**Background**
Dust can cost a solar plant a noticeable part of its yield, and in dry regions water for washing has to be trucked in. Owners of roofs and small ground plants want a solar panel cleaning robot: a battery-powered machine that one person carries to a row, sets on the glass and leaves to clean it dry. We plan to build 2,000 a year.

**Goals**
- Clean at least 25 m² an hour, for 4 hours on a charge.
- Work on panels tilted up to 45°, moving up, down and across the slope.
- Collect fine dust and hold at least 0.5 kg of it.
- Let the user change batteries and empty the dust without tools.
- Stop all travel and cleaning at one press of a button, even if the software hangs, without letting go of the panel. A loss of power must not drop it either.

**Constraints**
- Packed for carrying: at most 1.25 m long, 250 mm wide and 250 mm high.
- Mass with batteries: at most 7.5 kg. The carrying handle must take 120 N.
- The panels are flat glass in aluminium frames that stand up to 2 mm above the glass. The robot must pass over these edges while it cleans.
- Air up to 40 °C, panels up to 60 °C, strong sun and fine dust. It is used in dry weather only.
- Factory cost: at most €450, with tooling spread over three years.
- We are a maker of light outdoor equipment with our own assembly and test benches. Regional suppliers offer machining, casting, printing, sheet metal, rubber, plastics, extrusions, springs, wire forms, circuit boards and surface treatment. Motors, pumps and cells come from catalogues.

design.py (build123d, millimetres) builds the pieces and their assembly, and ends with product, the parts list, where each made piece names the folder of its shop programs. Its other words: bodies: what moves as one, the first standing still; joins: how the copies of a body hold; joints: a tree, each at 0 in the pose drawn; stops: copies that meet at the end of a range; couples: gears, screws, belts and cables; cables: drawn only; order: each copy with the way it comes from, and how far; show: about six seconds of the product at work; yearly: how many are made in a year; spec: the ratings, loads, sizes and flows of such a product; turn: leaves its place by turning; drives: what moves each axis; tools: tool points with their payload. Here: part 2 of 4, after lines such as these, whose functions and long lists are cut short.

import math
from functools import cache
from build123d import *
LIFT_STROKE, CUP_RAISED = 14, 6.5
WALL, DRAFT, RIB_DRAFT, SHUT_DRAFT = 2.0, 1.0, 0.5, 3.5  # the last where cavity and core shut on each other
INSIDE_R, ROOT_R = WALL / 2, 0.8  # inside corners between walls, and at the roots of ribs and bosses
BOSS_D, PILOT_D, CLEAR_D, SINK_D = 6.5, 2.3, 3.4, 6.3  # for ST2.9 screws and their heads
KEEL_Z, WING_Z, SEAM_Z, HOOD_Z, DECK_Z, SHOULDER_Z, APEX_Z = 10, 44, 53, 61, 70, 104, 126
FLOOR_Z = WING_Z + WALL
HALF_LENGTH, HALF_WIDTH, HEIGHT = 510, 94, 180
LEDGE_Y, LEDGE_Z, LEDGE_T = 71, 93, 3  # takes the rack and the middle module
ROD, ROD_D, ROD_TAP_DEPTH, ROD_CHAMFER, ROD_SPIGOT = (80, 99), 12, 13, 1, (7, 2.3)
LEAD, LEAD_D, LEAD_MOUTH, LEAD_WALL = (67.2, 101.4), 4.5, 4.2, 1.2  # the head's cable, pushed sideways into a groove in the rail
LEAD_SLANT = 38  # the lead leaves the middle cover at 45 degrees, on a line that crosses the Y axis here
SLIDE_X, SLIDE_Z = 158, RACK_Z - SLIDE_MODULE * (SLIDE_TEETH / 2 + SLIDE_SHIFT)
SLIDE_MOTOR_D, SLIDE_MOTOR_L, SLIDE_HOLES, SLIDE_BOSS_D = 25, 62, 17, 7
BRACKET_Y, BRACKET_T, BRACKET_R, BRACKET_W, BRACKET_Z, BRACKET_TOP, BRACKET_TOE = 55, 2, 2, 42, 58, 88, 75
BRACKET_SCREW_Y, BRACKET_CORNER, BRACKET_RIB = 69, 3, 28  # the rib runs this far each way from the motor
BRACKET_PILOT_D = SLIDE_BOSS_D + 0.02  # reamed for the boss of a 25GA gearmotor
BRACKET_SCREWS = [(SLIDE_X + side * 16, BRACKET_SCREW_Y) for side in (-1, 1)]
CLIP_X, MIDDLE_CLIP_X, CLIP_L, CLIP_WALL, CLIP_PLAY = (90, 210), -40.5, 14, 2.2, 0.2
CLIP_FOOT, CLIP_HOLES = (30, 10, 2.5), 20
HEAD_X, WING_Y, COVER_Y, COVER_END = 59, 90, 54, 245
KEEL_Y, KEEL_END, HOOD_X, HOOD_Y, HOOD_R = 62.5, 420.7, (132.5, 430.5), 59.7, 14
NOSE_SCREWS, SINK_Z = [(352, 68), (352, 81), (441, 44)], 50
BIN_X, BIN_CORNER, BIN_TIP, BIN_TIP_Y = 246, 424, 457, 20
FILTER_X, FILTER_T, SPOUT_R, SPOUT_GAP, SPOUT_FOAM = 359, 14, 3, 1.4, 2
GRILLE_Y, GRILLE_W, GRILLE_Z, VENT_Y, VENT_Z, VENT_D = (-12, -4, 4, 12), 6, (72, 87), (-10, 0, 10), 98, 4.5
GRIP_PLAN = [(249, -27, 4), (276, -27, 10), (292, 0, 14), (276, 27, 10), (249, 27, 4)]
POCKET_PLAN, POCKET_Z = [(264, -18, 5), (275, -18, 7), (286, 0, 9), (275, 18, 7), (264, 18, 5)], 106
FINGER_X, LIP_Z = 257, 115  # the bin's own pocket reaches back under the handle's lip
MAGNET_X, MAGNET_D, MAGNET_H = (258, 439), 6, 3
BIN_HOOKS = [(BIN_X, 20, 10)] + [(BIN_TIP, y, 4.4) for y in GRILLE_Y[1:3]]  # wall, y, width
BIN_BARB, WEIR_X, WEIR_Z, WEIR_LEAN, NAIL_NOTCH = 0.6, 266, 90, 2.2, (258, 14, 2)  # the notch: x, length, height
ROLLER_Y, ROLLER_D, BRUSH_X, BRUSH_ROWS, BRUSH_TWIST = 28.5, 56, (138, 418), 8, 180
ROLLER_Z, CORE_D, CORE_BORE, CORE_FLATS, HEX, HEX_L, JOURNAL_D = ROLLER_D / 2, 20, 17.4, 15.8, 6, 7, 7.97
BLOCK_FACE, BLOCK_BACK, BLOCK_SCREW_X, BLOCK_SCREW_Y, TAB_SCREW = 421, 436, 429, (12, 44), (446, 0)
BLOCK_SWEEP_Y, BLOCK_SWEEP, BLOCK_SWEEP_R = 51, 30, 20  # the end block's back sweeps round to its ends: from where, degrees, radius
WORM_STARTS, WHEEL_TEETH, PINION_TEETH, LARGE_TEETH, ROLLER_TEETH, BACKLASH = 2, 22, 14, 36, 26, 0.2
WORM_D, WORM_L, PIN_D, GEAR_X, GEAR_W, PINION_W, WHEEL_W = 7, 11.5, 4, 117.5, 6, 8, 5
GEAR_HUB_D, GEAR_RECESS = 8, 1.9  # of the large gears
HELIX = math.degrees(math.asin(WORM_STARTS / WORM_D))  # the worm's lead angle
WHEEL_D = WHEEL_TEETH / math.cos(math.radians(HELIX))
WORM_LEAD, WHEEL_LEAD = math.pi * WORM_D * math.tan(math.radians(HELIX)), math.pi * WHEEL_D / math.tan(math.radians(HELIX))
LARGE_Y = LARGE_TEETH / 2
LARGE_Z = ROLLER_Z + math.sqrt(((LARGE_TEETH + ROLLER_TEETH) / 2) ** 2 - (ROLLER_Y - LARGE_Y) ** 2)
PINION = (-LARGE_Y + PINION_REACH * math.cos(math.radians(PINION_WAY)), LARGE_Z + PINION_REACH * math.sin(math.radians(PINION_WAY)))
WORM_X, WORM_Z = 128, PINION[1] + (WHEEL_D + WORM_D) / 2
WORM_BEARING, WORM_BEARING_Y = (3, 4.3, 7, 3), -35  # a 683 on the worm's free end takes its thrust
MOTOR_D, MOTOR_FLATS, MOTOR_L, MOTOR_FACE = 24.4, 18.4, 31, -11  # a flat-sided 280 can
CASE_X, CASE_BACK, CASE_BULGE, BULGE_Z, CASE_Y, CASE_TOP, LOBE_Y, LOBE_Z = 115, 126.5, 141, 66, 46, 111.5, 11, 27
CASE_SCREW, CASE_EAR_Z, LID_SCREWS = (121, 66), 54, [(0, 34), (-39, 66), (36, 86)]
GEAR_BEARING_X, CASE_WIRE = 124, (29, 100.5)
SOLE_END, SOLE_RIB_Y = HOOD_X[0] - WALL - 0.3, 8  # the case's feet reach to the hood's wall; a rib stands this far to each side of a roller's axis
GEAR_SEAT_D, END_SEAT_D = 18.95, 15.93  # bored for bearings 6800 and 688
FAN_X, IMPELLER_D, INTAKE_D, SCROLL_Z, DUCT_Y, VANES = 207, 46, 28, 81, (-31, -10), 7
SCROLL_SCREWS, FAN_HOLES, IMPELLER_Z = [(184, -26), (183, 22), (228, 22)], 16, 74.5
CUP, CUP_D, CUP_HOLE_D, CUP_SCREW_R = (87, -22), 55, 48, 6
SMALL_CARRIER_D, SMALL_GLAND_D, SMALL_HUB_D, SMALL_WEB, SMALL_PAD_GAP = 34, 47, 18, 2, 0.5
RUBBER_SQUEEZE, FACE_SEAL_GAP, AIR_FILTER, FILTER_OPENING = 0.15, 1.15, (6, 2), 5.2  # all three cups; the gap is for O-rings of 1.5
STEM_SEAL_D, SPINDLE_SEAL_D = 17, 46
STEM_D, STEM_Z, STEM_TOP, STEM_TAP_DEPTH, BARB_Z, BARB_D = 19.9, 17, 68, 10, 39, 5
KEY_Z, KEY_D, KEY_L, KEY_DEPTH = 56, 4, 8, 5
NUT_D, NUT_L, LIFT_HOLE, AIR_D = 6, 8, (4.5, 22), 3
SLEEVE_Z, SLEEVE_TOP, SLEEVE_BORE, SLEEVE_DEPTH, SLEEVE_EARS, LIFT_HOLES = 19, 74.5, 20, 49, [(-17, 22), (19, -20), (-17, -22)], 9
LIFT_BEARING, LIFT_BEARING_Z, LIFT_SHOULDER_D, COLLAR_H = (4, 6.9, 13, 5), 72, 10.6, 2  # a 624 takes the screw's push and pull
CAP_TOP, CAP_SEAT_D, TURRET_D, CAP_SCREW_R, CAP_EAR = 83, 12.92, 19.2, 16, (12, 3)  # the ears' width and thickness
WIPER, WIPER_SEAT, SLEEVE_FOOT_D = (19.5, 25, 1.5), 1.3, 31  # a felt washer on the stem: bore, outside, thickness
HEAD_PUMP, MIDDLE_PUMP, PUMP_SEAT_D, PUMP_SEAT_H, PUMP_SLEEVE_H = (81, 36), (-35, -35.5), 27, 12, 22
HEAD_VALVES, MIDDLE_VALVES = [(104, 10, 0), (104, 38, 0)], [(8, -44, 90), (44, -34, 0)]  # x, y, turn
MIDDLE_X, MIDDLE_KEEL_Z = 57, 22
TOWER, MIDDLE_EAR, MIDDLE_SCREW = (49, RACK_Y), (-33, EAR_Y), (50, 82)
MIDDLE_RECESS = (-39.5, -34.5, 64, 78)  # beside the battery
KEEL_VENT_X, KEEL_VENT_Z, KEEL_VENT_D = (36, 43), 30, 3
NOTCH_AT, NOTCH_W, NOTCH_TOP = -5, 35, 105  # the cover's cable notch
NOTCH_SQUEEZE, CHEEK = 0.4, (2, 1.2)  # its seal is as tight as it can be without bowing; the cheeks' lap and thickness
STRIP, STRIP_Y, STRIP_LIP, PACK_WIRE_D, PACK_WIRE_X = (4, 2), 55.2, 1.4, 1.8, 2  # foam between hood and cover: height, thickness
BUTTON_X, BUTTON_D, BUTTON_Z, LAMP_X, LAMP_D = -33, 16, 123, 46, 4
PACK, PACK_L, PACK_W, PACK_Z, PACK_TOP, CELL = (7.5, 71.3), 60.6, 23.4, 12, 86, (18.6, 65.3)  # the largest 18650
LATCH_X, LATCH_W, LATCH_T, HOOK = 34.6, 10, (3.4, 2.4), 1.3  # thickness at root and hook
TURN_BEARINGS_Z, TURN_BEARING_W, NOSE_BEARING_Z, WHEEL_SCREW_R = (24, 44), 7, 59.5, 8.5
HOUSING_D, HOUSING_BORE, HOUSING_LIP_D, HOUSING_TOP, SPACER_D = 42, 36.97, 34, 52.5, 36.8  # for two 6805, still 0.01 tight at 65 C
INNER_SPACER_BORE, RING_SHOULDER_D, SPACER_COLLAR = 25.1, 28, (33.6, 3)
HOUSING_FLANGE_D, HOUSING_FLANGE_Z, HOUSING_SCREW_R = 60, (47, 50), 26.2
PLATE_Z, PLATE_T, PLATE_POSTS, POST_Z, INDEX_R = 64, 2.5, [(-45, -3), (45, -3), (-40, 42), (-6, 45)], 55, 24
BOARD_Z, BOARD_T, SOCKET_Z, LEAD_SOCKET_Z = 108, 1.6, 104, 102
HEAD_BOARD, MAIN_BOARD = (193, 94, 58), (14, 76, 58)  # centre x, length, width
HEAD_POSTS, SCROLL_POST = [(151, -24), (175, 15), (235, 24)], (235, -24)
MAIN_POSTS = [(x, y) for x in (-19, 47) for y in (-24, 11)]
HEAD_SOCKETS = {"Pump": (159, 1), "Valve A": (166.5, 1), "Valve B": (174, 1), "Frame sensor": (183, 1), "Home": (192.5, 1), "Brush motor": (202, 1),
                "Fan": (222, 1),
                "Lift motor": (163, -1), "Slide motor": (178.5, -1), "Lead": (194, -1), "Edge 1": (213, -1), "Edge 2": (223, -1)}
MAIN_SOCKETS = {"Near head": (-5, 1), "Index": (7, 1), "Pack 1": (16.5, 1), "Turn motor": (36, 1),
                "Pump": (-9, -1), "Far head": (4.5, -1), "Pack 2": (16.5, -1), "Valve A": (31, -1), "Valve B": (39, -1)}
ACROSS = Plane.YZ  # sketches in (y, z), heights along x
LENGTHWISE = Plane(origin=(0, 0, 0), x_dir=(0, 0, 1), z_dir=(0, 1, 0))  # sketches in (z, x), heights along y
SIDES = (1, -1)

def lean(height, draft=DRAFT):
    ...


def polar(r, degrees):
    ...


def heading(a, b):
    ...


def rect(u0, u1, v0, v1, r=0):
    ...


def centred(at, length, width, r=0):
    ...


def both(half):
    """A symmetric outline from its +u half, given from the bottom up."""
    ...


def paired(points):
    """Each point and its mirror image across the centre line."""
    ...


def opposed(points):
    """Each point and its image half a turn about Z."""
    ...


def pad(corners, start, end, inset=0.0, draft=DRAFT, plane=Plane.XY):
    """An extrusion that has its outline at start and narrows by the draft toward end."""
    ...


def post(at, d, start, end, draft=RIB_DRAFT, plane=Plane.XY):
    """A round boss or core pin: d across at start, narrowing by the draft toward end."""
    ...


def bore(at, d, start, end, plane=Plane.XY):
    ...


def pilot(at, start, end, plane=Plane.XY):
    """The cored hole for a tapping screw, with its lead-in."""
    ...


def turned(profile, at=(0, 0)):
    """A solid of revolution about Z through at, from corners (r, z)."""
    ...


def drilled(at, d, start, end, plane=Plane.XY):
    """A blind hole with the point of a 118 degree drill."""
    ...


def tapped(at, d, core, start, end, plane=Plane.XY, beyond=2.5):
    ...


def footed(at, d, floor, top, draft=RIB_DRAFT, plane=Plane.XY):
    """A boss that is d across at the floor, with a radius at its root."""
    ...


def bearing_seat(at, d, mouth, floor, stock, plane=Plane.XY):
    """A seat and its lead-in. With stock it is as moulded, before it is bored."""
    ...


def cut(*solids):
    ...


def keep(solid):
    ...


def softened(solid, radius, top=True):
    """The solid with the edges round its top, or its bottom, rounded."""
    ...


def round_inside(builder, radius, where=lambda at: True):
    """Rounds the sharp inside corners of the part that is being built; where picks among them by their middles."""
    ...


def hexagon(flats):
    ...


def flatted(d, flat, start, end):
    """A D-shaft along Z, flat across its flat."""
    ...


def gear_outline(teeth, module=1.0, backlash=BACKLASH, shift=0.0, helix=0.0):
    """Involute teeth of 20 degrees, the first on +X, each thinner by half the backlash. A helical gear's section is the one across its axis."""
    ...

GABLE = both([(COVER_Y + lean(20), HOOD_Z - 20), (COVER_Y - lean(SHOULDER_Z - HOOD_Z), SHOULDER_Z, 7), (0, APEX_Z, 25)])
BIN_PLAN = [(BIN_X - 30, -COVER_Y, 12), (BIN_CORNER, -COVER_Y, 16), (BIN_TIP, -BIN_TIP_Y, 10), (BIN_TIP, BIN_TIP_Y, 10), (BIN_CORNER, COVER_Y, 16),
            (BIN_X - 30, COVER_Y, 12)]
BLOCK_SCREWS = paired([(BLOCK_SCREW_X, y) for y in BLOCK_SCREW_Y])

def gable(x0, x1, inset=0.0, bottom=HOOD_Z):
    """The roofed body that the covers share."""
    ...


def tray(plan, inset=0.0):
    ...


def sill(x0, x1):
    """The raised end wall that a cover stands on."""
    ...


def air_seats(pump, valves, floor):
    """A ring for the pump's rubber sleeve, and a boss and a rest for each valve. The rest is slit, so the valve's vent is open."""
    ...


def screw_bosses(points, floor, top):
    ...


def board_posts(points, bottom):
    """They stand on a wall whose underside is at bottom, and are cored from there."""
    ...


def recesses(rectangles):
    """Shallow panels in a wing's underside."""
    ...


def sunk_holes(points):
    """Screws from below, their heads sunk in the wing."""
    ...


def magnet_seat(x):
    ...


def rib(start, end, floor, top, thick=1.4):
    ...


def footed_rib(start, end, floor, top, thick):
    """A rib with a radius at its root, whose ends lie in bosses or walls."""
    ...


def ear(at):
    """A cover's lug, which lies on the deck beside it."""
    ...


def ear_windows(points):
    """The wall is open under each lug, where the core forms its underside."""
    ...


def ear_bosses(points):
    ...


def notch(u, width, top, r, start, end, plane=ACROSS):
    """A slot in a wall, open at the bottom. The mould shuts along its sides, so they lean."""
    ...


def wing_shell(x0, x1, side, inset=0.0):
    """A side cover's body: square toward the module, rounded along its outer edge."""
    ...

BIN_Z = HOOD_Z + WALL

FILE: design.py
@cache
def bin_body(inset=0.0):
    roof = both([(2 * COVER_Y, 40), (2 * COVER_Y, APEX_Z - (APEX_Z - SHOULDER_Z) * 2 * COVER_Y / GABLE[1][0]), (0, APEX_Z, 25)])
    body = (pad(BIN_PLAN, HOOD_Z, HEIGHT - 40, inset) & pad(roof, 200, 470, inset, 0, ACROSS)).solid()
    high = lambda shape: shape.bounding_box().min.Z > BIN_Z
    body = body.fillet(7 - inset, [edge for wall in body.faces() if not high(wall) for edge in wall.edges() if high(edge)])
    return body & pad(rect(BIN_X, 500, -80, 80), HOOD_Z, HEIGHT, inset)


def grille():
    """The air's way out of the bin's nose."""
    slots = [pad(rect(y - GRILLE_W / 2, y + GRILLE_W / 2, *GRILLE_Z, 0.6), BIN_TIP - 4, BIN_TIP + 12, draft=-RIB_DRAFT, plane=ACROSS) for y in GRILLE_Y]
    return slots + [post((y, VENT_Z), VENT_D, BIN_TIP - 4, BIN_TIP + 12, -RIB_DRAFT, ACROSS) for y in VENT_Y]


SPOUT_X, INLET_Y = BIN_X + 3.8, (DUCT_Y[0] - WALL - SPOUT_GAP, DUCT_Y[1] + WALL + SPOUT_GAP)


def round_spout(gap, start, end, draft=0):
    """The section of the scroll's spout, larger by a gap."""
    section = rect(DUCT_Y[0] - WALL, DUCT_Y[1] + WALL, HOOD_Z - 10, SCROLL_Z, SPOUT_R)
    return pad(section, start, end, -gap, draft, ACROSS) & pad(rect(start, end, -COVER_Y, COVER_Y), HOOD_Z, APEX_Z, draft=0)


def bin_inlet():
    """It drops over the spout's foam seal, whose round shoulders lead it in."""
    return round_spout(SPOUT_GAP, BIN_X - 2, SPOUT_X)


def latch_window(start):
    """For the floor's rear hook, which shuts it, and which a fingernail presses in through it."""
    _, y, width = BIN_HOOKS[0]
    return pad(rect(y - width / 2 - 0.2, y + width / 2 + 0.2, GRILLE_Z[0], GRILLE_Z[0] + 2.8, 0.4), BIN_X + 3, start, draft=-RIB_DRAFT, plane=ACROSS)


def bin_pocket(grow=0.0):
    """The well in the bin's roof that the handle lies in."""
    plan = [(FINGER_X if x == POCKET_PLAN[0][0] else x, y, r) for x, y, r in POCKET_PLAN]
    return softened(pad(plan, APEX_Z, POCKET_Z - 0.2 - grow, -2 - grow, 2), INSIDE_R + grow, top=False)


def nail_notches():
    """A fingernail in each draws the floor down."""
    x, length, height = NAIL_NOTCH
    return [pad(centred((x, side * COVER_Y), length, 8), BIN_Z, BIN_Z + height, draft=10) for side in SIDES]


def make_dust_bin():
    with BuildPart() as shell:
        add(bin_body())
        cut(bin_body(WALL), pad(rect(200, 500, -80, 80), 40, BIN_Z, draft=0))
        round_inside(shell, INSIDE_R)
        guides = [pad(centred((FILTER_X + way * (FILTER_T / 2 + 1.1), side * COVER_Y), 1.2, 11), BIN_Z + 5, APEX_Z, draft=-RIB_DRAFT)
                  for way in SIDES for side in SIDES]
        add([solid & bin_body(WALL / 2) for solid in (*guides, bin_pocket(1.6))])
        round_inside(shell, ROOT_R, lambda at: at.X < FILTER_X - FILTER_T and at.Z > POCKET_Z)  # round the pocket
        cut(bin_inlet(), latch_window(BIN_X - 1), *nail_notches())
        cut(*grille(), bin_pocket())
    return shell.part


def at_hook(hook, corners):
    """A solid as wide as a hook, which tapers from its root, from corners (z, depth inside the bin's outer face)."""
    wall, y, width = hook
    inward = 1 if wall == BIN_X else -1
    side_view = pad([(z, wall + inward * u) for z, u in corners], y - width, y + width, draft=0, plane=LENGTHWISE)
    return side_view & pad(centred((wall, y), 20, width + 1.2), HOOD_Z, HOOD_Z + 20, draft=SHUT_DRAFT)


HOOK_Z = GRILLE_Z[0] + 0.15
HOOK_FACE = WALL + lean(HOOK_Z - HOOD_Z)  # the wall's inner face at that height
HOOK_ARM = [(HOOD_Z, HOOK_FACE + 0.25), (HOOK_Z, HOOK_FACE + 0.05), (HOOK_Z, HOOK_FACE - BIN_BARB), (HOOK_Z + 0.6, HOOK_FACE - BIN_BARB + 0.02),
            (HOOK_Z + 3, HOOK_FACE + 0.4), (HOOK_Z + 3, HOOK_FACE + 1.1), (HOOD_Z, HOOK_FACE + 1.45)]


def under_hooks():
    """The notches in the floor's edge, through which the mould forms the hooks."""
    return [at_hook(hook, [(HOOD_Z, -2), (HOOK_Z, -1.3), *HOOK_ARM[1::-1]]) for hook in BIN_HOOKS]


def make_bin_floor():
    """The pull-out cover of the bin, on three hooks. A weir round the inlet keeps the dust from running back on a slope.
    The weir leans away from the rear wall, and the lip stops short of the nose, so the floor swings open about its nose hooks."""
    plan = lambda r: [(BIN_X, -COVER_Y, r), *BIN_PLAN[1:-1], (BIN_X, COVER_Y, r)]
    foot, mouth = BIN_X + WALL + 0.2, rect(BIN_X - 1, SPOUT_X + 0.4, *INLET_Y)
    wedge = [(BIN_Z, foot - 1), (BIN_Z, foot), (WEIR_Z, foot + WEIR_LEAN), (WEIR_Z, foot - 1)]
    with BuildPart() as floor:
        add([pad(plan(1.3), HOOD_Z + 1, BIN_Z), pad(plan(1.3), HOOD_Z + 1, HOOD_Z, draft=45)])
        add(pad(plan(WALL + INSIDE_R), BIN_Z, BIN_Z + 4, WALL + 0.15) - pad(plan(WALL + INSIDE_R), BIN_Z, BIN_Z + 4, WALL + 1.5, -DRAFT))
        cut(pad(rect(BIN_CORNER, BIN_TIP, -60, 60), BIN_Z, BIN_Z + 5, draft=-DRAFT))
        cut(*[pad(centred((wall, y), 10, width + 4), BIN_Z, BIN_Z + 5, draft=-DRAFT) for wall, y, width in BIN_HOOKS], *under_hooks())
        add([at_hook(hook, HOOK_ARM) for hook in BIN_HOOKS])
        add(pad(rect(foot, WEIR_X + 1.8, INLET_Y[0] - 1.8, INLET_Y[1] + 1.8, 0.8), BIN_Z, WEIR_Z) - pad(wedge, -COVER_Y, 0, draft=0, plane=LENGTHWISE))
        round_inside(floor, ROOT_R, lambda at: SPOUT_X + 2 < at.X < WEIR_X + WALL and INLET_Y[0] - WALL < at.Y < INLET_Y[1] + WALL)  # the weir's root
        cut(softened(pad(rect(BIN_X - 1, WEIR_X, *INLET_Y, INSIDE_R), BIN_Z, WEIR_Z, draft=-RIB_DRAFT), ROOT_R, top=False))
        cut(pad(mouth, BIN_Z, BIN_Z + 1, draft=-RIB_DRAFT), pad(mouth, HOOD_Z, BIN_Z, draft=0))
        add([post((x, 0), 9.4, BIN_Z, BIN_Z + 2.6) for x in MAGNET_X])
        cut(*[magnet_seat(x) for x in MAGNET_X])
    return floor.part


def finger_pocket(inset=0.0):
    return softened(pad(POCKET_PLAN, APEX_Z + 2, POCKET_Z + inset, inset - 1.8, 2), 3.6 - inset, top=False)


def finger_gap():
    return pad(rect(BIN_X, POCKET_PLAN[0][0] + 5, -30, 30), LIP_Z + 3, POCKET_Z - 1, draft=-SHUT_DRAFT)


def make_bin_handle():
    """Its pocket is open at the rear, so that a finger hooks under the lip."""
    with BuildPart() as handle:
        add(pad(GRIP_PLAN, POCKET_Z, APEX_Z + 2, draft=0))
        cut(gable(200, 320))
        add(finger_pocket())
        keep(gable(200, 320, -1.4))
        cut(finger_pocket(1.6), finger_gap() & gable(200, 320, 0.01))
    return handle.part


def end_block_body(inset=0.0):
    wide = KEEL_Y + 5
    swept = BLOCK_BACK - lean(wide - BLOCK_SWEEP_Y, BLOCK_SWEEP)
    plan = [(x, y, r) for y, x, r in both([(wide, BLOCK_FACE - 5, 0), (wide, swept, 0), (BLOCK_SWEEP_Y, BLOCK_BACK, BLOCK_SWEEP_R)])]
    shell = pad(both([(KEEL_Y - 0.5, KEEL_Z - 0.2, 3), (KEEL_Y - 0.5, WING_Z + 0.3, 1 + inset)]), BLOCK_FACE, BLOCK_BACK + 1, inset, RIB_DRAFT, ACROSS)
    return shell & pad(plan, 0, SEAM_Z, inset, 0)


def block_holes(top):
    return [bore(at, CLEAR_D, top, BLOCK_SEAT_Z - 0.3) for at in [*BLOCK_SCREWS, TAB_SCREW]]


def sole_holes(bottom):
    """The screws go in through the block's sole, and bear under its top wall."""
    return [bore(at, SINK_D + 0.5, bottom, KEEL_Z + WALL) for at in BLOCK_SCREWS]


BLOCK_SEAT_Z, END_SEAT_X = WING_Z + 0.3 - WALL - lean(BLOCK_SCREW_X - BLOCK_FACE, RIB_DRAFT), (BLOCK_FACE, BLOCK_FACE + 5)


def make_end_block(stock=0.0):
    with BuildPart() as block:
        add(end_block_body())
        cut(end_block_body(WALL))
        round_inside(block, ROOT_R)
        add(pad(rect(-6, 6, BLOCK_SEAT_Z - 0.1, WING_Z + 0.3), BLOCK_BACK - 1, TAB_SCREW[0] + 5, draft=RIB_DRAFT, plane=ACROSS))
        for side in SIDES:
            at = (side * ROLLER_Y, ROLLER_Z)
            add(post(at, 20, BLOCK_FACE, BLOCK_BACK - 1, -DRAFT, ACROSS))
            cut(bearing_seat(at, END_SEAT_D, *END_SEAT_X, stock, ACROSS), post(at, 13.8, BLOCK_FACE, BLOCK_BACK - WALL, DRAFT, ACROSS))  # bearing 688
        round_inside(block, ROOT_R, lambda at: abs(at.X - BLOCK_BACK + WALL) < 0.01)
        keep(pad(rect(BLOCK_FACE - 5, TAB_SCREW[0] + 10, -70, 70), KEEL_Z, WING_Z, draft=0))
        cut(*block_holes(WING_Z), *sole_holes(KEEL_Z))
    return block.part


# ---------------------------------------------------------------- cleaning head: brush drive

CASE_PLAN = both([(LOBE_Y, LOBE_Z, 2), (LOBE_Y, KEEL_Z, 2.5), (CASE_Y, KEEL_Z, 3), (CASE_Y, 94, 6), (26, CASE_TOP, 6)])
ROLLER_AXES = [(-ROLLER_Y, ROLLER_Z), (ROLLER_Y, ROLLER_Z)]
LARGE_AXES = [(-LARGE_Y, LARGE_Z), (LARGE_Y, LARGE_Z)]
PIN_X, WHEEL_X, SADDLES_Y, GEAR_SEAT_X = CASE_X - 1, WORM_X - WHEEL_W / 2, (-5, 14), (GEAR_BEARING_X, GEAR_BEARING_X + 5)


def case_body(inset=0.0):
    """Flat over the gears, deep over the worm and its motor."""
    step = pad(rect(-60, 60, -5, BULGE_Z), CASE_BACK - inset, CASE_BULGE + 1, -inset, -RIB_DRAFT, ACROSS)
    step = step.fillet(INSIDE_R + inset, [step.edges().group_by(Axis.X)[0].sort_by(Axis.Z)[-1]])
    return pad(CASE_PLAN, CASE_X, CASE_BULGE - inset, inset, RIB_DRAFT, ACROSS) - step


def saddle(y, reach, start, end):
    """A rib that the brush motor lies in; its flats keep it from turning."""
    can = bore((WORM_Z, WORM_X), MOTOR_D, y - 3, y + 3, LENGTHWISE) & pad(centred((WORM_X, y), MOTOR_FLATS, 6), 60, APEX_Z, draft=0)
    return pad(centred((y, WORM_Z), 1.6, 2 * reach), start, end, draft=RIB_DRAFT, plane=ACROSS) - can


def worm_seat():
    """A pocket that the worm's bearing drops into, with a cheek on each side of its outer ring."""
    outer, width = WORM_BEARING[2:]
    y = WORM_BEARING_Y + width / 2
    block = pad(centred((y, WORM_Z), width + 2.8, outer + 3.6), CASE_BULGE - WALL + 0.5, WORM_X - 2, draft=RIB_DRAFT, plane=ACROSS) & case_body(WALL / 2)
    slot = lambda d, length: bore((WORM_Z, WORM_X), d, y - length / 2, y + length / 2, LENGTHWISE).fuse(
        pad(centred((y, WORM_Z), length, d), WORM_X, WORM_X - 3, draft=-RIB_DRAFT, plane=ACROSS))
    return block.cut(slot(outer + 0.02, width + 0.04), slot(outer - 1.6, width + 4), post(PINION, WHEEL_D + 3, WHEEL_X + WHEEL_W + 0.6, CASE_X, -DRAFT, ACROSS))


def open_slots(points, low, high):
    """Screw slots that open toward +X, the way the mould parts."""
    return [pad(rect(x - CLEAR_D / 2, x + 10, y - CLEAR_D / 2, y + CLEAR_D / 2, 1.6), low, high, draft=0) for x, y in points]


def case_sole(side):
    """Shuts the floor behind a foot; its two ribs shut the slot in the hood's wall under the roller's bearing."""
    y = side * ROLLER_Y
    sole = rect(side * (LOBE_Y + 1.3), side * (CASE_Y - 1.7), KEEL_Z + 0.2, KEEL_Z + WALL, 0.8)  # within the foot's round corners, so that it draws
    ribs = [rect(y + way * SOLE_RIB_Y - 0.7, y + way * SOLE_RIB_Y + 0.7, KEEL_Z + 1, ROLLER_Z - 7) for way in SIDES]
    return [pad(corners, CASE_BACK - 1, SOLE_END, draft=RIB_DRAFT, plane=ACROSS) for corners in [sole, *ribs]]


def make_gear_case(stock=0.0):
    back, deep, gears = CASE_BACK - WALL, CASE_BULGE - WALL, GEAR_X + GEAR_W + 0.2
    with BuildPart() as case:
        add([case_body(), *case_sole(1), *case_sole(-1)])
        add([pad(rect(side * (CASE_Y - 1), side * (CASE_SCREW[1] + 4.5), CASE_EAR_Z, CASE_EAR_Z + 2.5), CASE_X, CASE_BACK - 0.5,
                 -lean(CASE_SCREW[0] - CASE_X, RIB_DRAFT), RIB_DRAFT, ACROSS) for side in SIDES])
        cut(case_body(WALL), *open_slots(paired([CASE_SCREW]), CASE_EAR_Z - 1, CASE_EAR_Z + 3.5))
        round_inside(case, INSIDE_R, lambda at: abs(at.Y) < CASE_Y - WALL and at.Z > KEEL_Z + WALL)
        for at in ROLLER_AXES:  # bearing 6800
            add([post(at, 23, back, GEAR_BEARING_X + 6, plane=ACROSS), bore(at, 23, GEAR_BEARING_X, back, ACROSS)])
            cut(bearing_seat(at, GEAR_SEAT_D, *GEAR_SEAT_X, stock, ACROSS), bore(at, 16, back, 131, ACROSS))
        for at in LARGE_AXES:
            add([post(at, 8, back, gears, plane=ACROSS), post(at, 8, back, PIN_X + 15.5, plane=ACROSS)])
            cut(bore(at, PIN_D - 0.04, gears, PIN_X + 14, ACROSS))
        add(post(PINION, 7.5, WHEEL_X + WHEEL_W + 0.2, deep, -RIB_DRAFT, ACROSS))
        cut(bore(PINION, PIN_D - 0.04, WHEEL_X, PIN_X + 24, ACROSS))
        for at in LID_SCREWS:
            add(post(at, BOSS_D, CASE_X, deep, -RIB_DRAFT, ACROSS) & case_body(WALL / 2))
            cut(pilot(at, CASE_X, (deep if at[1] > BULGE_Z else back) + 0.3, ACROSS))
        add([worm_seat(), *[saddle(y, 14, deep + 0.5, WORM_X + 4.5) for y in SADDLES_Y]])
        add([pad(centred((y, WORM_Z - 2), 1.6, 10), deep, WORM_X + 6, draft=RIB_DRAFT, plane=ACROSS) for y in (MOTOR_FACE - 0.85, MOTOR_FACE + MOTOR_L + 0.85)])
        cut(bore(CASE_WIRE, 3.6, deep, CASE_BULGE, ACROSS))
    return case.part


def make_gear_lid():
    thrust = GEAR_X - 0.2
    with BuildPart() as lid:
        add(pad(CASE_PLAN, CASE_X, CASE_X - WALL, plane=ACROSS))
        add(pad(CASE_PLAN, CASE_X, CASE_X + 1.2, WALL + 0.1, plane=ACROSS) - pad(CASE_PLAN, CASE_X, CASE_X + 1.2, WALL + 1.3, -DRAFT, ACROSS))
        add([post(at, 8, CASE_X, thrust, plane=ACROSS) for at in ROLLER_AXES + LARGE_AXES] + [post(PINION, 8, CASE_X, WHEEL_X - PINION_W - 0.2, plane=ACROSS)])
        add([saddle(y, 11, CASE_X, WORM_X - 7) for y in SADDLES_Y])
        add(pad(centred((WORM_BEARING_Y + WORM_BEARING[3] / 2, WORM_Z), 2, 5), CASE_X, WORM_X - WORM_BEARING[2] / 2, draft=RIB_DRAFT, plane=ACROSS))
        cut(*[bore(at, PIN_D + 0.08, PIN_X, GEAR_X + 1, ACROSS) for at in ROLLER_AXES + LARGE_AXES + [PINION]])
        cut(*[bore(at, CLEAR_D, CASE_X - WALL, CASE_X, ACROSS) for at in LID_SCREWS])
    return lid.part


def make_worm_wheel(blank=False):
    """The worm's helical wheel and the pinion, in one piece. As a blank, the wheel is a plain disc."""
    top = PINION_W + WHEEL_W
    teeth = Pos(0, 0, PINION_W) * gear_outline(WHEEL_TEETH, backlash=1.5 * BACKLASH, helix=HELIX)
    with BuildPart() as wheel:
        extrude(gear_outline(PINION_TEETH, backlash=1.5 * BACKLASH), PINION_W, dir=(0, 0, 1))
        add(post((0, 0), WHEEL_D + 2, PINION_W, top) if blank else
            Solid.extrude_linear_with_rotation(teeth, (0, 0, PINION_W), (0, 0, WHEEL_W), 360 * WHEEL_W / WHEEL_LEAD))
        cut(bore((0, 0), PIN_D + 0.1, 0, top), web(7.5, WHEEL_D - 6.5, top, PINION_W + 2))
    return wheel.part


def web(inner, outer, start, end):
    """The room cored out of a gear between hub and rim."""
    return post((0, 0), outer, start, end, DRAFT) - post((0, 0), inner, start, end, -DRAFT)


def make_large_gear():
    with BuildPart() as gear:
        extrude(gear_outline(LARGE_TEETH), GEAR_W, dir=(0, 0, 1))
        cut(web(GEAR_HUB_D, LARGE_TEETH - 6.5, 0, GEAR_RECESS), web(GEAR_HUB_D, LARGE_TEETH - 6.5, GEAR_W, GEAR_W - GEAR_RECESS))
        cut(bore((0, 0), PIN_D + 0.1, 0, GEAR_W))
    return gear.part


def make_roller_gear():
    """Its hub runs in a 6800 bearing and takes the roller's hexagon; its journal runs in the lid."""
    seat, end = GEAR_BEARING_X - GEAR_X, GEAR_BEARING_X - GEAR_X + 5.1
    with BuildPart() as gear:
        extrude(gear_outline(ROLLER_TEETH), GEAR_W, dir=(0, 0, 1))
        cut(web(11, ROLLER_TEETH - 6.5, 0, GEAR_W - 2.2))
        add([bore((0, 0), 12, GEAR_W, seat), bore((0, 0), 10.02, seat, end - 0.5), post((0, 0), 10.02, end - 0.5, end, 30), bore((0, 0), PIN_D - 0.05, 0, -3)])
        cut(pad(hexagon(HEX + 0.2), end, 2, draft=RIB_DRAFT), post((0, 0), HEX + 2, end, end - 1, 45))
    return gear.part


def core_section():
    """A tube with two flats inside, which the plugs drive."""
    with BuildSketch() as hollow:
        Circle(CORE_BORE / 2)
        Rectangle(CORE_FLATS, CORE_D, mode=Mode.INTERSECT)
    with BuildSketch() as section:
        Circle(CORE_D / 2)
        add(hollow.sketch, mode=Mode.SUBTRACT)
    return section.face()


def make_roller_core():
    with BuildPart() as core:
        extrude(core_section(), BRUSH_X[1] - BRUSH_X[0], dir=(0, 0, 1))
    return core.part


def make_roller_plug():
    """The same at both ends of a roller: the hexagon drives at one, the journal slips into a 688 bearing at the other. The roller floats 1.4 between them."""
    fit, shoulder = CORE_BORE / 2 + 0.04, BLOCK_FACE - BRUSH_X[1]
    neck = shoulder + 4.5
    with BuildPart() as plug:
        add(turned([(0, 0), (fit - 2.3, 0), (fit - 2.2, -10), (fit - 0.6, -10), (fit - 0.15, -9), (fit, -4.5), (fit, 0), (CORE_D / 2, 0), (CORE_D / 2, 1.5),
                    (5, 1.5), (5, shoulder),
                    (JOURNAL_D / 2, shoulder), (JOURNAL_D / 2, neck - 0.4), (JOURNAL_D / 2 - 0.4, neck), (0, neck)]))
        add(softened(pad(hexagon(HEX), neck, neck + HEX_L, draft=RIB_DRAFT), 0.6))
        cut(post((0, 0), 3.2, 0, neck + HEX_L - 1.5), *[pad(rect(side * (CORE_FLATS / 2 - 0.02), side * CORE_D, -8, 8), 0, -11,
                                                            draft=-RIB_DRAFT) for side in SIDES])
    return plug.part


BRACKET_HOLES = [(side * SLIDE_HOLES / 2, CLEAR_D) for side in SIDES]


def make_motor_bracket():
    """The motor's boss sits in a reamed pilot, which sets the pinion's mesh; the two screws only clamp."""
    foot, back = BRACKET_Z + BRACKET_T, BRACKET_Y + BRACKET_T
    section = [(BRACKET_Y, BRACKET_TOP), (BRACKET_Y, BRACKET_Z, BRACKET_R + BRACKET_T), (BRACKET_TOE, BRACKET_Z), (BRACKET_TOE, foot), (back, foot, BRACKET_R),
               (back, BRACKET_TOP)]
    with BuildPart() as bracket:
        add(pad(section, SLIDE_X - BRACKET_W / 2, SLIDE_X + BRACKET_W / 2, draft=0, plane=ACROSS))
        fillet(bracket.edges().filter_by(Axis.Y).group_by(Axis.Z)[-1], BRACKET_CORNER)
        cut(*[bore((SLIDE_Z, SLIDE_X + x), d, BRACKET_Y, back, LENGTHWISE) for x, d in [(0, BRACKET_PILOT_D), *BRACKET_HOLES]])
        cut(*[bore(at, CLEAR_D, BRACKET_Z, foot) for at in BRACKET_SCREWS])
    return bracket.part


# ---------------------------------------------------------------- cleaning head: fan

FAN_SCREWS = [(FAN_X, side * FAN_HOLES / 2) for side in SIDES]


def volute(inset=0.0):
    """The scroll's spiral in three arcs, with its outlet toward the bin; inset is measured from its outside."""
    plan = [(SPOUT_X + 10, DUCT_Y[0]), (FAN_X - 29, DUCT_Y[0], 28), (FAN_X - 29, 27, 26), (FAN_X + 25, 27, 24), (FAN_X + 25, DUCT_Y[1], 3),
            (SPOUT_X + 10, DUCT_Y[1])]
    body = softened(pad(plan, HOOD_Z, SCROLL_Z - inset, inset - WALL), SPOUT_R - inset)
    return body if inset == WALL else body & pad(rect(150, SPOUT_X, -50, 50), HOOD_Z, SCROLL_Z, draft=SHUT_DRAFT)


def make_fan_scroll():
    with BuildPart() as scroll:
        add([volute(), *[post(at, BOSS_D, HOOD_Z, HOOD_Z + 10, DRAFT) for at in SCROLL_SCREWS]])
        cut(volute(WALL), *[pilot(at, HOOD_Z, HOOD_Z + 8.4) for at in SCROLL_SCREWS])
        cut(bore((FAN_X, 0), 8.1, HOOD_Z, SCROLL_Z), *[bore(at, CLEAR_D, HOOD_Z, SCROLL_Z) for at in FAN_SCREWS])
        board_posts([SCROLL_POST], SCROLL_Z - WALL)
    return scroll.part


def make_impeller():
    """Backward-curved vanes under a disc."""
    disc, low, r = IMPELLER_Z, HOOD_Z + 1, IMPELLER_D / 2
    vane = [(9, -1.6), (17, -3.6, 12), (r - 3.5, -9.5)]
    blade = vane + [(r - 2.2, -8.8), (18, -2.4, 13.5), (9.3, -0.1)]
    with BuildPart() as impeller:
        add([post((0, 0), IMPELLER_D, disc, disc + 1.5), post((0, 0), 7, disc, disc - 3.4, DRAFT)])
        with PolarLocations(0, VANES):
            add(pad(blade, disc, low))
        cut(flatted(3.05, 2.55, low, SCROLL_Z), post((0, 0), 3.8, disc + 1.5, disc + 1, 45))  # the motor's 3 mm D-shaft
    return impeller.part


# ---------------------------------------------------------------- cleaning head: small cup and its lift, drawn about the cup's axis

CUP_SCREWS = [polar(CUP_SCREW_R, 30 + 120 * k) for k in range(3)]

CUP_SEAT = CUP_RAISED + 5.5
SMALL_SKIRT, MAIN_SKIRT = (1.2, 8.6, 9.9), (2.5, 5.5, 8)  # the lip's land, and the skirt's underside and top at its root
MAIN_BOSS_D = 9


def rubber_cup(d, lip, gap, seat, web, hole, carrier, gland, skirt, slots, holes=()):
    """A lip, and inside it a ring of pads that bear on the glass and take the slip, the twist and the tilt. The slots let the air past them."""
    r, top, sole = d / 2, seat + web / (1 - RUBBER_SQUEEZE), lip + gap
    land, crook, root = skirt
    with BuildPart() as cup:
        add(turned([(r, lip), (r, lip + 0.6), (gland / 2 + 0.3, root, 1.5), (gland / 2, top), (hole / 2, top), (hole / 2, seat),
                    (carrier / 2 + 0.5, seat), (carrier / 2 + 0.7, sole), (gland / 2 - 0.4, sole), (gland / 2 - 0.2, crook, 0.3), (r - land, lip)]))
        with PolarLocations(0, slots):
            add(pad(rect(carrier / 2, gland / 2 + 0.1, -0.9, 0.9), lip, crook - 0.8), mode=Mode.SUBTRACT)
        for at in holes:
            cut(bore(at, MAIN_BOSS_D + 0.2, seat, top))
    return cup.part


def cup_plate(d, low, high, air, screws, size):
    """A small gland, and the body of a carrier: the cup's rubber is clamped between the two, and the air hole lies between the screws."""
    with BuildPart() as plate:
        add(softened(post((0, 0), d, high, low, DRAFT), 1, top=False))
        cut(bore((0, 0), air, low, high), *[bore(at, size + 0.4, low, high) for at in screws])
    return plate.part


def carrier_plate(d, low, seat, web, air, screws, size, bosses):
    """Its bosses go through the rubber and meet the gland, which sets the squeeze; the middle one holds the air filter."""
    top = seat + web
    with BuildPart() as carrier:
        add([cup_plate(d, low, seat, air, screws, size), *[post(at, boss, seat, top) for at, boss in bosses]])
        cut(bore((0, 0), air, low, top), bore((0, 0), AIR_FILTER[0] + 0.1, top - AIR_FILTER[1], top), *[bore(at, size + 0.4, low, top) for at in screws])
        cut(post((0, 0), FILTER_OPENING, top - AIR_FILTER[1], top - AIR_FILTER[1] - 1.4, 45))  # opens the filter's face
        cut(*[post(at, 2.24 * size, low, low + 0.62 * size, 45) for at in screws])  # ISO 10642
    return carrier.part


def make_small_cup():
    return rubber_cup(CUP_D, CUP_RAISED, SMALL_PAD_GAP, CUP_SEAT, SMALL_WEB, SMALL_HUB_D + 0.2, SMALL_CARRIER_D, SMALL_GLAND_D, SMALL_SKIRT, 6)


def make_small_carrier():
    return carrier_plate(SMALL_CARRIER_D, CUP_SEAT - 3, CUP_SEAT, SMALL_WEB, AIR_D, CUP_SCREWS, 3, [((0, 0), SMALL_HUB_D)])


def make_small_gland():
    return cup_plate(SMALL_GLAND_D, CUP_SEAT + SMALL_WEB, STEM_Z, FILTER_OPENING, CUP_SCREWS, 3)


def seal_step(d, z):
    """The corner of a stem or spindle in which an O-ring lies against the gland, outside the screws."""
    return bore((0, 0), d + 10, z, z + FACE_SEAL_GAP) - bore((0, 0), d, z, z + FACE_SEAL_GAP)


STEM_PROFILE = [(STEM_D / 2, STEM_Z), (STEM_D / 2, STEM_TOP - 0.8), (STEM_D / 2 - 0.8, STEM_TOP)]
BARB_TAP_DEPTH, LIFT_TAPS = 5.5, [(side * LIFT_HOLES / 2, 0) for side in SIDES]


def make_cup_stem():
    with BuildPart() as stem:
        add(turned(STEM_PROFILE + [(0, STEM_TOP), (0, STEM_Z)]))
        cut(seal_step(STEM_SEAL_D, STEM_Z), drilled((0, 0), AIR_D, STEM_Z, BARB_Z + 2))
        cut(drilled((0, 0), NUT_D, STEM_TOP, STEM_TOP - NUT_L), drilled((0, 0), LIFT_HOLE[0], STEM_TOP, STEM_TOP - LIFT_HOLE[1]))  # the step bears the nut
        cut(bore((BARB_Z, 0), 3, STEM_D / 2, STEM_D / 2 - BARB_TAP_DEPTH, LENGTHWISE), bore((BARB_Z, 0), 2.5, 0, STEM_D / 2, LENGTHWISE))
        cut(drilled((KEY_Z, 0), KEY_D - 0.02, -STEM_D / 2, KEY_DEPTH - STEM_D / 2, LENGTHWISE))
        cut(*[tapped(at, 3, 2.5, STEM_Z, STEM_Z + STEM_TAP_DEPTH) for at in CUP_SCREWS])
    return stem.part


def sleeve_slots(start, end):
    """The barb runs clear in the first. A steel pin in the second keeps the stem from turning, and ends the stroke."""
    slot = lambda z, r, play, side: pad(rect(z - LIFT_STROKE - r, z + r, -r - play, r + play, r), side * start, side * end, draft=0, plane=LENGTHWISE)
    return [slot(BARB_Z, BARB_D / 2 + 0.7, 0.05, 1), slot(KEY_Z, KEY_D / 2, 0.12, -1)]


def sleeve_core():
    return post((0, 0), SLEEVE_BORE - 0.4, SLEEVE_Z, SLEEVE_Z + SLEEVE_DEPTH, 0.6).fuse(drilled((0, 0), SLEEVE_BORE - 1.6, SLEEVE_Z, SLEEVE_Z + SLEEVE_DEPTH))


def sleeve_ear(reach):
    """A foot along +X, with a gusset on each side of its screw."""
    top = SLEEVE_Z + 2.5
    slope = pad([(top, 5), (top, reach), (top + 1, reach), (top + 14, 9), (top + 14, 5)], -7, 7, draft=0, plane=LENGTHWISE)
    gussets = [rib((6, side * 4.5), (reach - 0.5, side * 4.5), top, top + 15, 1.7) & slope for side in SIDES]
    return pad(rect(0, reach + 4.5, -5.5, 5.5, 4.5), SLEEVE_Z, top).fuse(*gussets)


CAP_SCREWS, CAP_PILOT_Z = [(side * CAP_SCREW_R, 0) for side in SIDES], SLEEVE_TOP - 11


def cap_post_cores(grow=0.0):
    return [post(at, 3.6 + grow, CAP_PILOT_Z - 1.5 + grow, SLEEVE_Z, -RIB_DRAFT) for at in CAP_SCREWS]


def make_lift_sleeve():
    """The bore is cored with draft, then reamed for the stem. A shoulder under the thrust bearing takes the pull of a cup that sticks.
    The foot shuts the cup's well, and holds the stem's felt wiper."""
    mouth, neck = SLEEVE_Z + WIPER_SEAT, SLEEVE_Z + SLEEVE_DEPTH + 1.5
    with BuildPart() as sleeve:
        add(turned([(0, SLEEVE_Z), (SLEEVE_BORE / 2 + 2.7, SLEEVE_Z), (SLEEVE_BORE / 2 + WALL, neck), (TURRET_D / 2, neck + 1.5), (TURRET_D / 2 - 0.05, SLEEVE_TOP),
                    (0, SLEEVE_TOP)]))
        add(post((0, 0), SLEEVE_FOOT_D, SLEEVE_Z, SLEEVE_Z + 2.5, DRAFT))
        add([Rot(0, 0, heading((0, 0), at)) * sleeve_ear(math.hypot(*at)) for at in SLEEVE_EARS])
        add([post(at, BOSS_D, SLEEVE_TOP, SLEEVE_Z, -RIB_DRAFT) for at in CAP_SCREWS])
        add([rib(at, (at[0] / 2, 0), SLEEVE_Z, SLEEVE_TOP, 3.2) for at in CAP_SCREWS])
        cut(*cap_post_cores(), *[pilot(at, SLEEVE_TOP, CAP_PILOT_Z) for at in CAP_SCREWS])
        cut(sleeve_core(), drilled((0, 0), SLEEVE_BORE, SLEEVE_Z, SLEEVE_Z + SLEEVE_DEPTH))
        cut(bore((0, 0), WIPER[1] + 0.1, SLEEVE_Z, mouth), post((0, 0), SLEEVE_BORE + 1, mouth, mouth + 0.8, 45))
        cut(bearing_seat((0, 0), LIFT_BEARING[2] + 0.04, SLEEVE_TOP, LIFT_BEARING_Z, 0), bore((0, 0), LIFT_SHOULDER_D, SLEEVE_Z, SLEEVE_TOP))  # bearing 624
        cut(*sleeve_slots(5, 20), *[bore(at, CLEAR_D, SLEEVE_Z, SLEEVE_Z + 3) for at in SLEEVE_EARS])
    return sleeve.part


def make_lift_cap():
    """Carries the lift motor, and shuts the thrust bearing's outer ring in from above. That ring also centres it on the sleeve."""
    shoulder, roof, (ear_w, ear_t) = LIFT_BEARING_Z + LIFT_BEARING[3], CAP_TOP - WALL, CAP_EAR
    with BuildPart() as cap:
        add(pad(centred((0, 0), 2 * CAP_SCREW_R + 9, ear_w, 4.5), SLEEVE_TOP, SLEEVE_TOP + ear_t))
        add([post((0, 0), TURRET_D, SLEEVE_TOP, shoulder + WALL, DRAFT), pad(centred((0, 0), 15.6, 13.6, 2.6), shoulder + WALL, CAP_TOP + 3)])
        cut(pad(centred((0, 0), 12.2, 10.2), CAP_TOP, CAP_TOP + 3, draft=-DRAFT))  # seat for an N20
        cut(bearing_seat((0, 0), CAP_SEAT_D, SLEEVE_TOP, shoulder, 0), post((0, 0), LIFT_SHOULDER_D, shoulder, roof))  # bearing 624
        cut(*[post(at, 3.6, shoulder, roof) for at in LIFT_TAPS], *[bore(at, 1.8, roof, CAP_TOP) for at in LIFT_TAPS], bore((0, 0), 4.6, roof, CAP_TOP))
        cut(*[bore(at, CLEAR_D, SLEEVE_TOP, SLEEVE_TOP + ear_t) for at in CAP_SCREWS])
    return cap.part


def make_pump_sleeve():
    """A rubber boot that takes up the pump's shaking."""
    with BuildPart() as sleeve:
        add(turned([(6, 0), (PUMP_SEAT_D / 2 - ROOT_R, 0), (PUMP_SEAT_D / 2, ROOT_R), (PUMP_SEAT_D / 2 + 0.1, PUMP_SLEEVE_H), (MOTOR_D / 2 - 0.1, PUMP_SLEEVE_H),
                    (MOTOR_D / 2 - 0.2, 2), (6, 2)]))
    return sleeve.part


def circuit_board(board, posts, leads):
    """Drawn parts up: it lies on its posts turned over. Each lead's socket has a peg."""
    x, length, width = board
    with BuildPart() as laminate:
        with BuildSketch():
            RectangleRounded(length, width, 2)
            with Locations([(u - x, -v) for u, v in posts]):
                Circle(1.35, mode=Mode.SUBTRACT)
            with Locations([(u - x, -side * (width / 2 - 4.6)) for u, side in leads]):
                Circle(1.5, mode=Mode.SUBTRACT)
        extrude(amount=BOARD_T)
    return laminate.part


def make_head_board():
    return circuit_board(HEAD_BOARD, [*HEAD_POSTS, SCROLL_POST], [HEAD_SOCKETS["Lead"]])


def make_main_board():
    return circuit_board(MAIN_BOARD, MAIN_POSTS, [MAIN_SOCKETS["Far head"], MAIN_SOCKETS["Near head"]])


# ---------------------------------------------------------------- middle module

MIDDLE_PLAN = rect(-MIDDLE_X, MIDDLE_X, -WING_Y, WING_Y, 4)
MIDDLE_KEEL = rect(-MIDDLE_X + 3.2, MIDDLE_X - 3.2, -COVER_Y, COVER_Y, 6)
TOWERS = paired([(side * TOWER[0], TOWER[1]) for side in SIDES])
MIDDLE_CLIP_SCREWS = [(MIDDLE_CLIP_X + side * CLIP_HOLES / 2, ROD[0]) for side in SIDES]
TOWER_ROOF = 2.5


def towers(points, bottom, top):
    """Hollow posts: a screw goes up inside and bears under the roof."""
    add([footed(at, SINK_D + 3.2 + 2 * lean(top - bottom - WALL, RIB_DRAFT), bottom + WALL, top) for at in points])
    cut(*[post(at, SINK_D, top - TOWER_ROOF, bottom, -RIB_DRAFT) for at in points], *[bore(at, CLEAR_D, bottom, top) for at in points])


# One corner is rounder than the others, so a pack goes in one way only
PACK_PLAN, PACK_WALL = [(x, y, r) for (x, y, _), r in zip(centred((0, 0), PACK_L, PACK_W), (8, 4, 4, 4))], 1.4
PAD_PLAN = [(-10, -4), (10, -4), (10, 4), (-6, 4), (-10, 0)]  # the cells' contact pad: its cut corner keys them in their case


def pack_opening(side):
    hole = pad(PACK_PLAN, WING_Z - 1, FLOOR_Z, -0.1, 0).fuse(pad(centred((0, 0), 2 * LATCH_X + 0.2, LATCH_W + 1, 0.5), WING_Z - 1, FLOOR_Z, draft=0))
    return Rot(0, 0, 90 - 90 * side) * Pos(*PACK) * hole


HOUSING_RIBS = (0, 27, 60, 120, 149, 180, 198, 255, 300, 343)  # they pass between pump and valves
HOUSING_RIB_Z, TOWER_RIB_Z, BASE_RIB_T = FLOOR_Z - 1, HOOD_Z - 0.5, 1.6
HOUSING_SCREWS, HOUSING_SHOULDER = [polar(HOUSING_SCREW_R, turn) for turn in (60, 180, 300)], TURN_BEARINGS_Z[1] + TURN_BEARING_W
HOUSING_PROFILE = [(HOUSING_D / 2 - 0.6, TURN_BEARINGS_Z[0] + 0.2), (HOUSING_D / 2, TURN_BEARINGS_Z[0] + 0.8), (HOUSING_D / 2, HOUSING_FLANGE_Z[0]),
                   (HOUSING_FLANGE_D / 2, HOUSING_FLANGE_Z[0]), (HOUSING_FLANGE_D / 2, HOUSING_FLANGE_Z[1]), (HOUSING_D / 2, HOUSING_FLANGE_Z[1]),
                   (HOUSING_D / 2, HOUSING_TOP)]
HOUSING_INSIDE = [(HOUSING_BORE / 2 + 0.5, HOUSING_PROFILE[0][1]), (HOUSING_BORE / 2, HOUSING_PROFILE[0][1] + 0.5), (HOUSING_BORE / 2, HOUSING_SHOULDER),
                  (HOUSING_LIP_D / 2, HOUSING_SHOULDER), (HOUSING_LIP_D / 2, HOUSING_TOP)]


def make_bearing_housing():
    """Both 6805 sit in one bore, between its lip and the base's floor."""
    with BuildPart() as housing:
        add(turned(HOUSING_PROFILE + HOUSING_INSIDE[::-1]))
        cut(*[bore(at, CLEAR_D, *HOUSING_FLANGE_Z) for at in HOUSING_SCREWS])
    return housing.part


SPACER_Z = (TURN_BEARINGS_Z[0] + TURN_BEARING_W, TURN_BEARINGS_Z[1])
COLLAR_Z = [(sum(SPACER_Z) + side * SPACER_COLLAR[1]) / 2 for side in SIDES]


def spacer_wall(d, edge):
    """A spacer's bore or outside, from its chamfered top down."""
    return [(d / 2 + edge, SPACER_Z[1]), (d / 2, SPACER_Z[1] - abs(edge)), (d / 2, SPACER_Z[0])]


SPACER_OUTSIDE, SPACER_INSIDE = spacer_wall(SPACER_D, -0.2), spacer_wall(HOUSING_LIP_D, 0.2)
INNER_SPACER_INSIDE = spacer_wall(INNER_SPACER_BORE, 0.2)
INNER_SPACER_OUTSIDE = [*spacer_wall(RING_SHOULDER_D, -0.2)[:2], (RING_SHOULDER_D / 2, COLLAR_Z[0]), *[(SPACER_COLLAR[0] / 2, z) for z in COLLAR_Z],
                        (RING_SHOULDER_D / 2, COLLAR_Z[1]), (RING_SHOULDER_D / 2, SPACER_Z[0])]


def make_bearing_spacer():
    """Between the outer rings. Both spacers are faced to one length within 0.01, so neither pressing nor clamping loads the balls."""
    with BuildPart() as spacer:
        add(turned(SPACER_OUTSIDE + SPACER_INSIDE[::-1]))
    return spacer.part


def make_inner_spacer():
    """Between the inner rings. Its collar centres it in the outer spacer until the spindle comes through."""
    with BuildPart() as spacer:
        add(turned(INNER_SPACER_OUTSIDE + INNER_SPACER_INSIDE[::-1]))
    return spacer.part


def keel_vents(side, start):
    """A pair at each end of the keel's side wall. The pump and the valves breathe through them."""
    return [bore((KEEL_VENT_Z, end * x), KEEL_VENT_D, side * start, side * (COVER_Y - WALL - 0.5), LENGTHWISE) for x in KEEL_VENT_X for end in SIDES]


def make_middle_base():
    """Of filled nylon and deeply ribbed: it carries the whole robot's tilt from the towers to the bearing housing."""
    floor, top = MIDDLE_KEEL_Z + WALL, HOUSING_FLANGE_Z[0]
    with BuildPart() as base:
        add(tray(MIDDLE_PLAN))
        cut(tray(MIDDLE_PLAN, WALL))
        add(softened(pad(MIDDLE_KEEL, WING_Z, MIDDLE_KEEL_Z, draft=RIB_DRAFT), 3, top=False))
        round_inside(base, INSIDE_R)
        cut(pad(MIDDLE_KEEL, FLOOR_Z, floor, WALL, RIB_DRAFT))
        add([sill(side * (MIDDLE_X - WALL), side * MIDDLE_X) for side in SIDES])
        # A socket for the bearing housing, with ribs out to the keel's walls
        keel = pad(MIDDLE_KEEL, FLOOR_Z, floor, WALL / 2, RIB_DRAFT)
        ribs = [rib(polar(HOUSING_D / 2 + 1, turn), polar(70, turn), floor, HOUSING_RIB_Z, BASE_RIB_T) & keel for turn in HOUSING_RIBS]
        add([post((0, 0), HOUSING_D + 4, top, floor, -DRAFT), *ribs])
        round_inside(base, ROOT_R, lambda at: at.Z < HOUSING_RIB_Z - 0.1)
        screw_bosses(HOUSING_SCREWS, floor, top)
        cut(softened(post((0, 0), HOUSING_D + 0.1, floor, top, -RIB_DRAFT), ROOT_R, top=False), post((0, 0), HOUSING_LIP_D, floor, MIDDLE_KEEL_Z, -DRAFT))
        for x, y in TOWERS:  # ribs carry each tower to the keel's wall and to the end wall
            knee, toe = (x, math.copysign(COVER_Y - 1, y)), (x, math.copysign(MIDDLE_SCREW[1] - 4, y))
            add([footed_rib((x, y), toe, FLOOR_Z, SEAM_Z - 0.5, 1.4), rib((x, y), (math.copysign(MIDDLE_X - 1.2, x), y), FLOOR_Z, SEAM_Z - 0.5)])
            add([footed_rib(knee, (x, y), FLOOR_Z, TOWER_RIB_Z, BASE_RIB_T), rib(knee, (math.copysign(MIDDLE_X - 1, x), knee[1]), FLOOR_Z, TOWER_RIB_Z, BASE_RIB_T)])
        towers(PLATE_POSTS, MIDDLE_KEEL_Z, POST_Z)
        towers(TOWERS, WING_Z, LEDGE_Z)
        screw_bosses(opposed(MIDDLE_CLIP_SCREWS[1:]), FLOOR_Z, DECK_Z - WALL)
        screw_bosses(opposed(MIDDLE_CLIP_SCREWS[:1]), SINK_Z + 0.3, DECK_Z - WALL)  # these stand on sunk feet
        add([post(at, SINK_D + 2.8, FLOOR_Z, SINK_Z + 0.3) for at in opposed(MIDDLE_CLIP_SCREWS[:1])])
        cut(*[post(at, SINK_D, WING_Z, SINK_Z - WALL) for at in opposed(MIDDLE_CLIP_SCREWS[:1])])
        air_seats(MIDDLE_PUMP, MIDDLE_VALVES, floor)
        sunk_holes(opposed([MIDDLE_SCREW]))
        cut(*[vent for side in SIDES for vent in keel_vents(side, COVER_Y)])
        cut(*[pack_opening(side) for side in SIDES], *[Rot(0, 0, turn) * recesses([MIDDLE_RECESS])[0] for turn in (0, 180)])
    return base.part


def cable_notch(side, grow=0.0):
    """The cover goes on over a head's lead and a pack's wires, once they are plugged in."""
    return notch(side * NOTCH_AT, NOTCH_W + 2 * grow, NOTCH_TOP + grow, 3, side * (COVER_Y - 10), side * (COVER_Y + 1), LENGTHWISE)


def make_middle_cover():
    with BuildPart() as cover:
        add(gable(-MIDDLE_X, MIDDLE_X))
        cut(gable(-MIDDLE_X, MIDDLE_X, WALL, HOOD_Z - 1))
        round_inside(cover, INSIDE_R)
        add([ear(at) for at in opposed([MIDDLE_EAR])])
        add(post((BUTTON_X, 0), BUTTON_D + 6, BUTTON_Z - 3.5, BUTTON_Z, 0))
        cut(bore((BUTTON_X, 0), BUTTON_D + 6, BUTTON_Z, APEX_Z), bore((BUTTON_X, 0), BUTTON_D + 0.2, BOARD_Z, APEX_Z),
            bore((LAMP_X, 0), LAMP_D + 0.1, BOARD_Z, APEX_Z))
        cut(*map(cable_notch, SIDES), *ear_windows(opposed([MIDDLE_EAR])))
    return cover.part


CONTACT_T = 3.4
PACK_WIRE_Z, WELL_Y = PACK_TOP + CONTACT_T / 2, PACK[1] - PACK_W / 2 - 2.2


def make_cable_seal():
    """Fills the cover's notch, with a cheek on each side of the wall, and grips the lead and the pack's wires. Its block shuts the window in the pack's well.
    A knife slit from each hole to the edge takes the cable in; the slits are left out"""
    face, top, knee, (lap, thick) = lambda z: COVER_Y - lean(z - HOOD_Z), NOTCH_TOP + NOTCH_SQUEEZE, SHOULDER_Z - 7, CHEEK
    section = [(COVER_Y - WALL, HOOD_Z), (COVER_Y, HOOD_Z), (face(top), top), (COVER_Y - 8, top), (COVER_Y - 8, top - 1.5), (face(knee) - WALL, knee)]
    cheek = lambda out: [(face(z) + out + u, z) for u, z in ((0, DECK_Z), (thick, DECK_Z), (thick, knee), (0, knee))]
    edges = [NOTCH_AT + side * (NOTCH_W / 2 + 1.3) for side in SIDES]
    lead = Plane((LEAD_SLANT - COVER_Y, COVER_Y, LEAD[1]), z_dir=(-1, 1, 0))
    with BuildPart() as seal:
        add(pad(section, -MIDDLE_X, MIDDLE_X, draft=0, plane=ACROSS) & cable_notch(1, NOTCH_SQUEEZE))
        add(pad(cheek(0), edges[1] - lap, edges[0] + lap, draft=0, plane=ACROSS))
        add([pad(cheek(-WALL - thick), x - lap, x + lap, draft=0, plane=ACROSS) for x in edges])
        add(pad(rect(DECK_Z, PACK_WIRE_Z + 3, PACK[0] - 6, PACK[0] + 6, 1), COVER_Y, WELL_Y + 0.6, plane=LENGTHWISE))
        cut(bore((0, 0), LEAD_D, -15, 8, lead))
        for at in [(PACK_WIRE_Z, PACK[0] + side * PACK_WIRE_X) for side in SIDES]:
            cut(bore(at, PACK_WIRE_D, COVER_Y - 5, PACK[1], LENGTHWISE), post(at, 3.2, COVER_Y - 4, COVER_Y, 12, LENGTHWISE))
    return seal.part


def pack_well(inset=0.0):
    return softened(pad(centred(PACK, PACK_L + 4.4, PACK_W + 4.4, 6), DECK_Z - 3.5 - inset, PACK_TOP + CONTACT_T + 1.8 - inset, inset, RIB_DRAFT), 3 - inset)


def contact_notch():
    return notch(PACK[0], 8, PACK_TOP + CONTACT_T - 0.2, 1, STRIP_Y + STRIP_LIP, PACK[1] - PACK_W / 2 + 1, LENGTHWISE)


def make_battery_hood():
    """A lip under its inner edge carries the foam strip that the middle cover presses."""
    with BuildPart() as cover:
        add([wing_shell(-MIDDLE_X, MIDDLE_X, 1), pack_well()])
        cut(wing_shell(-MIDDLE_X, MIDDLE_X, 1, WALL), pack_well(1.8))
        add(post(MIDDLE_SCREW, BOSS_D, SINK_Z, DECK_Z - 1, -RIB_DRAFT))
        add(pad(rect(1 - MIDDLE_X, MIDDLE_X - 1, STRIP_Y, STRIP_Y + STRIP_LIP), DECK_Z - WALL, DECK_Z - WALL - STRIP[0] - 0.5, draft=RIB_DRAFT))
        cut(pilot(MIDDLE_SCREW, SINK_Z, DECK_Z - WALL + 0.3), *[bore(at, CLEAR_D, DECK_Z - WALL, DECK_Z) for at in MIDDLE_CLIP_SCREWS])
        cut(*[bore(at, SINK_D + 4.1, DECK_Z - 5, DECK_Z) for at in TOWERS if at[1] > 0])
        cut(contact_notch())
        ear_bosses([MIDDLE_EAR])
    return cover.part


def make_battery_case():
    with BuildPart() as case:
        add(softened(pad(PACK_PLAN, PACK_Z + WALL, PACK_TOP, draft=RIB_DRAFT), 1.5))
        cut(softened(pad(PACK_PLAN, PACK_Z + WALL, PACK_TOP - PACK_WALL, PACK_WALL, RIB_DRAFT), PACK_WALL / 2))
        cut(pad(PAD_PLAN, PACK_TOP - 3, PACK_TOP, -0.2, 0))
    return case.part
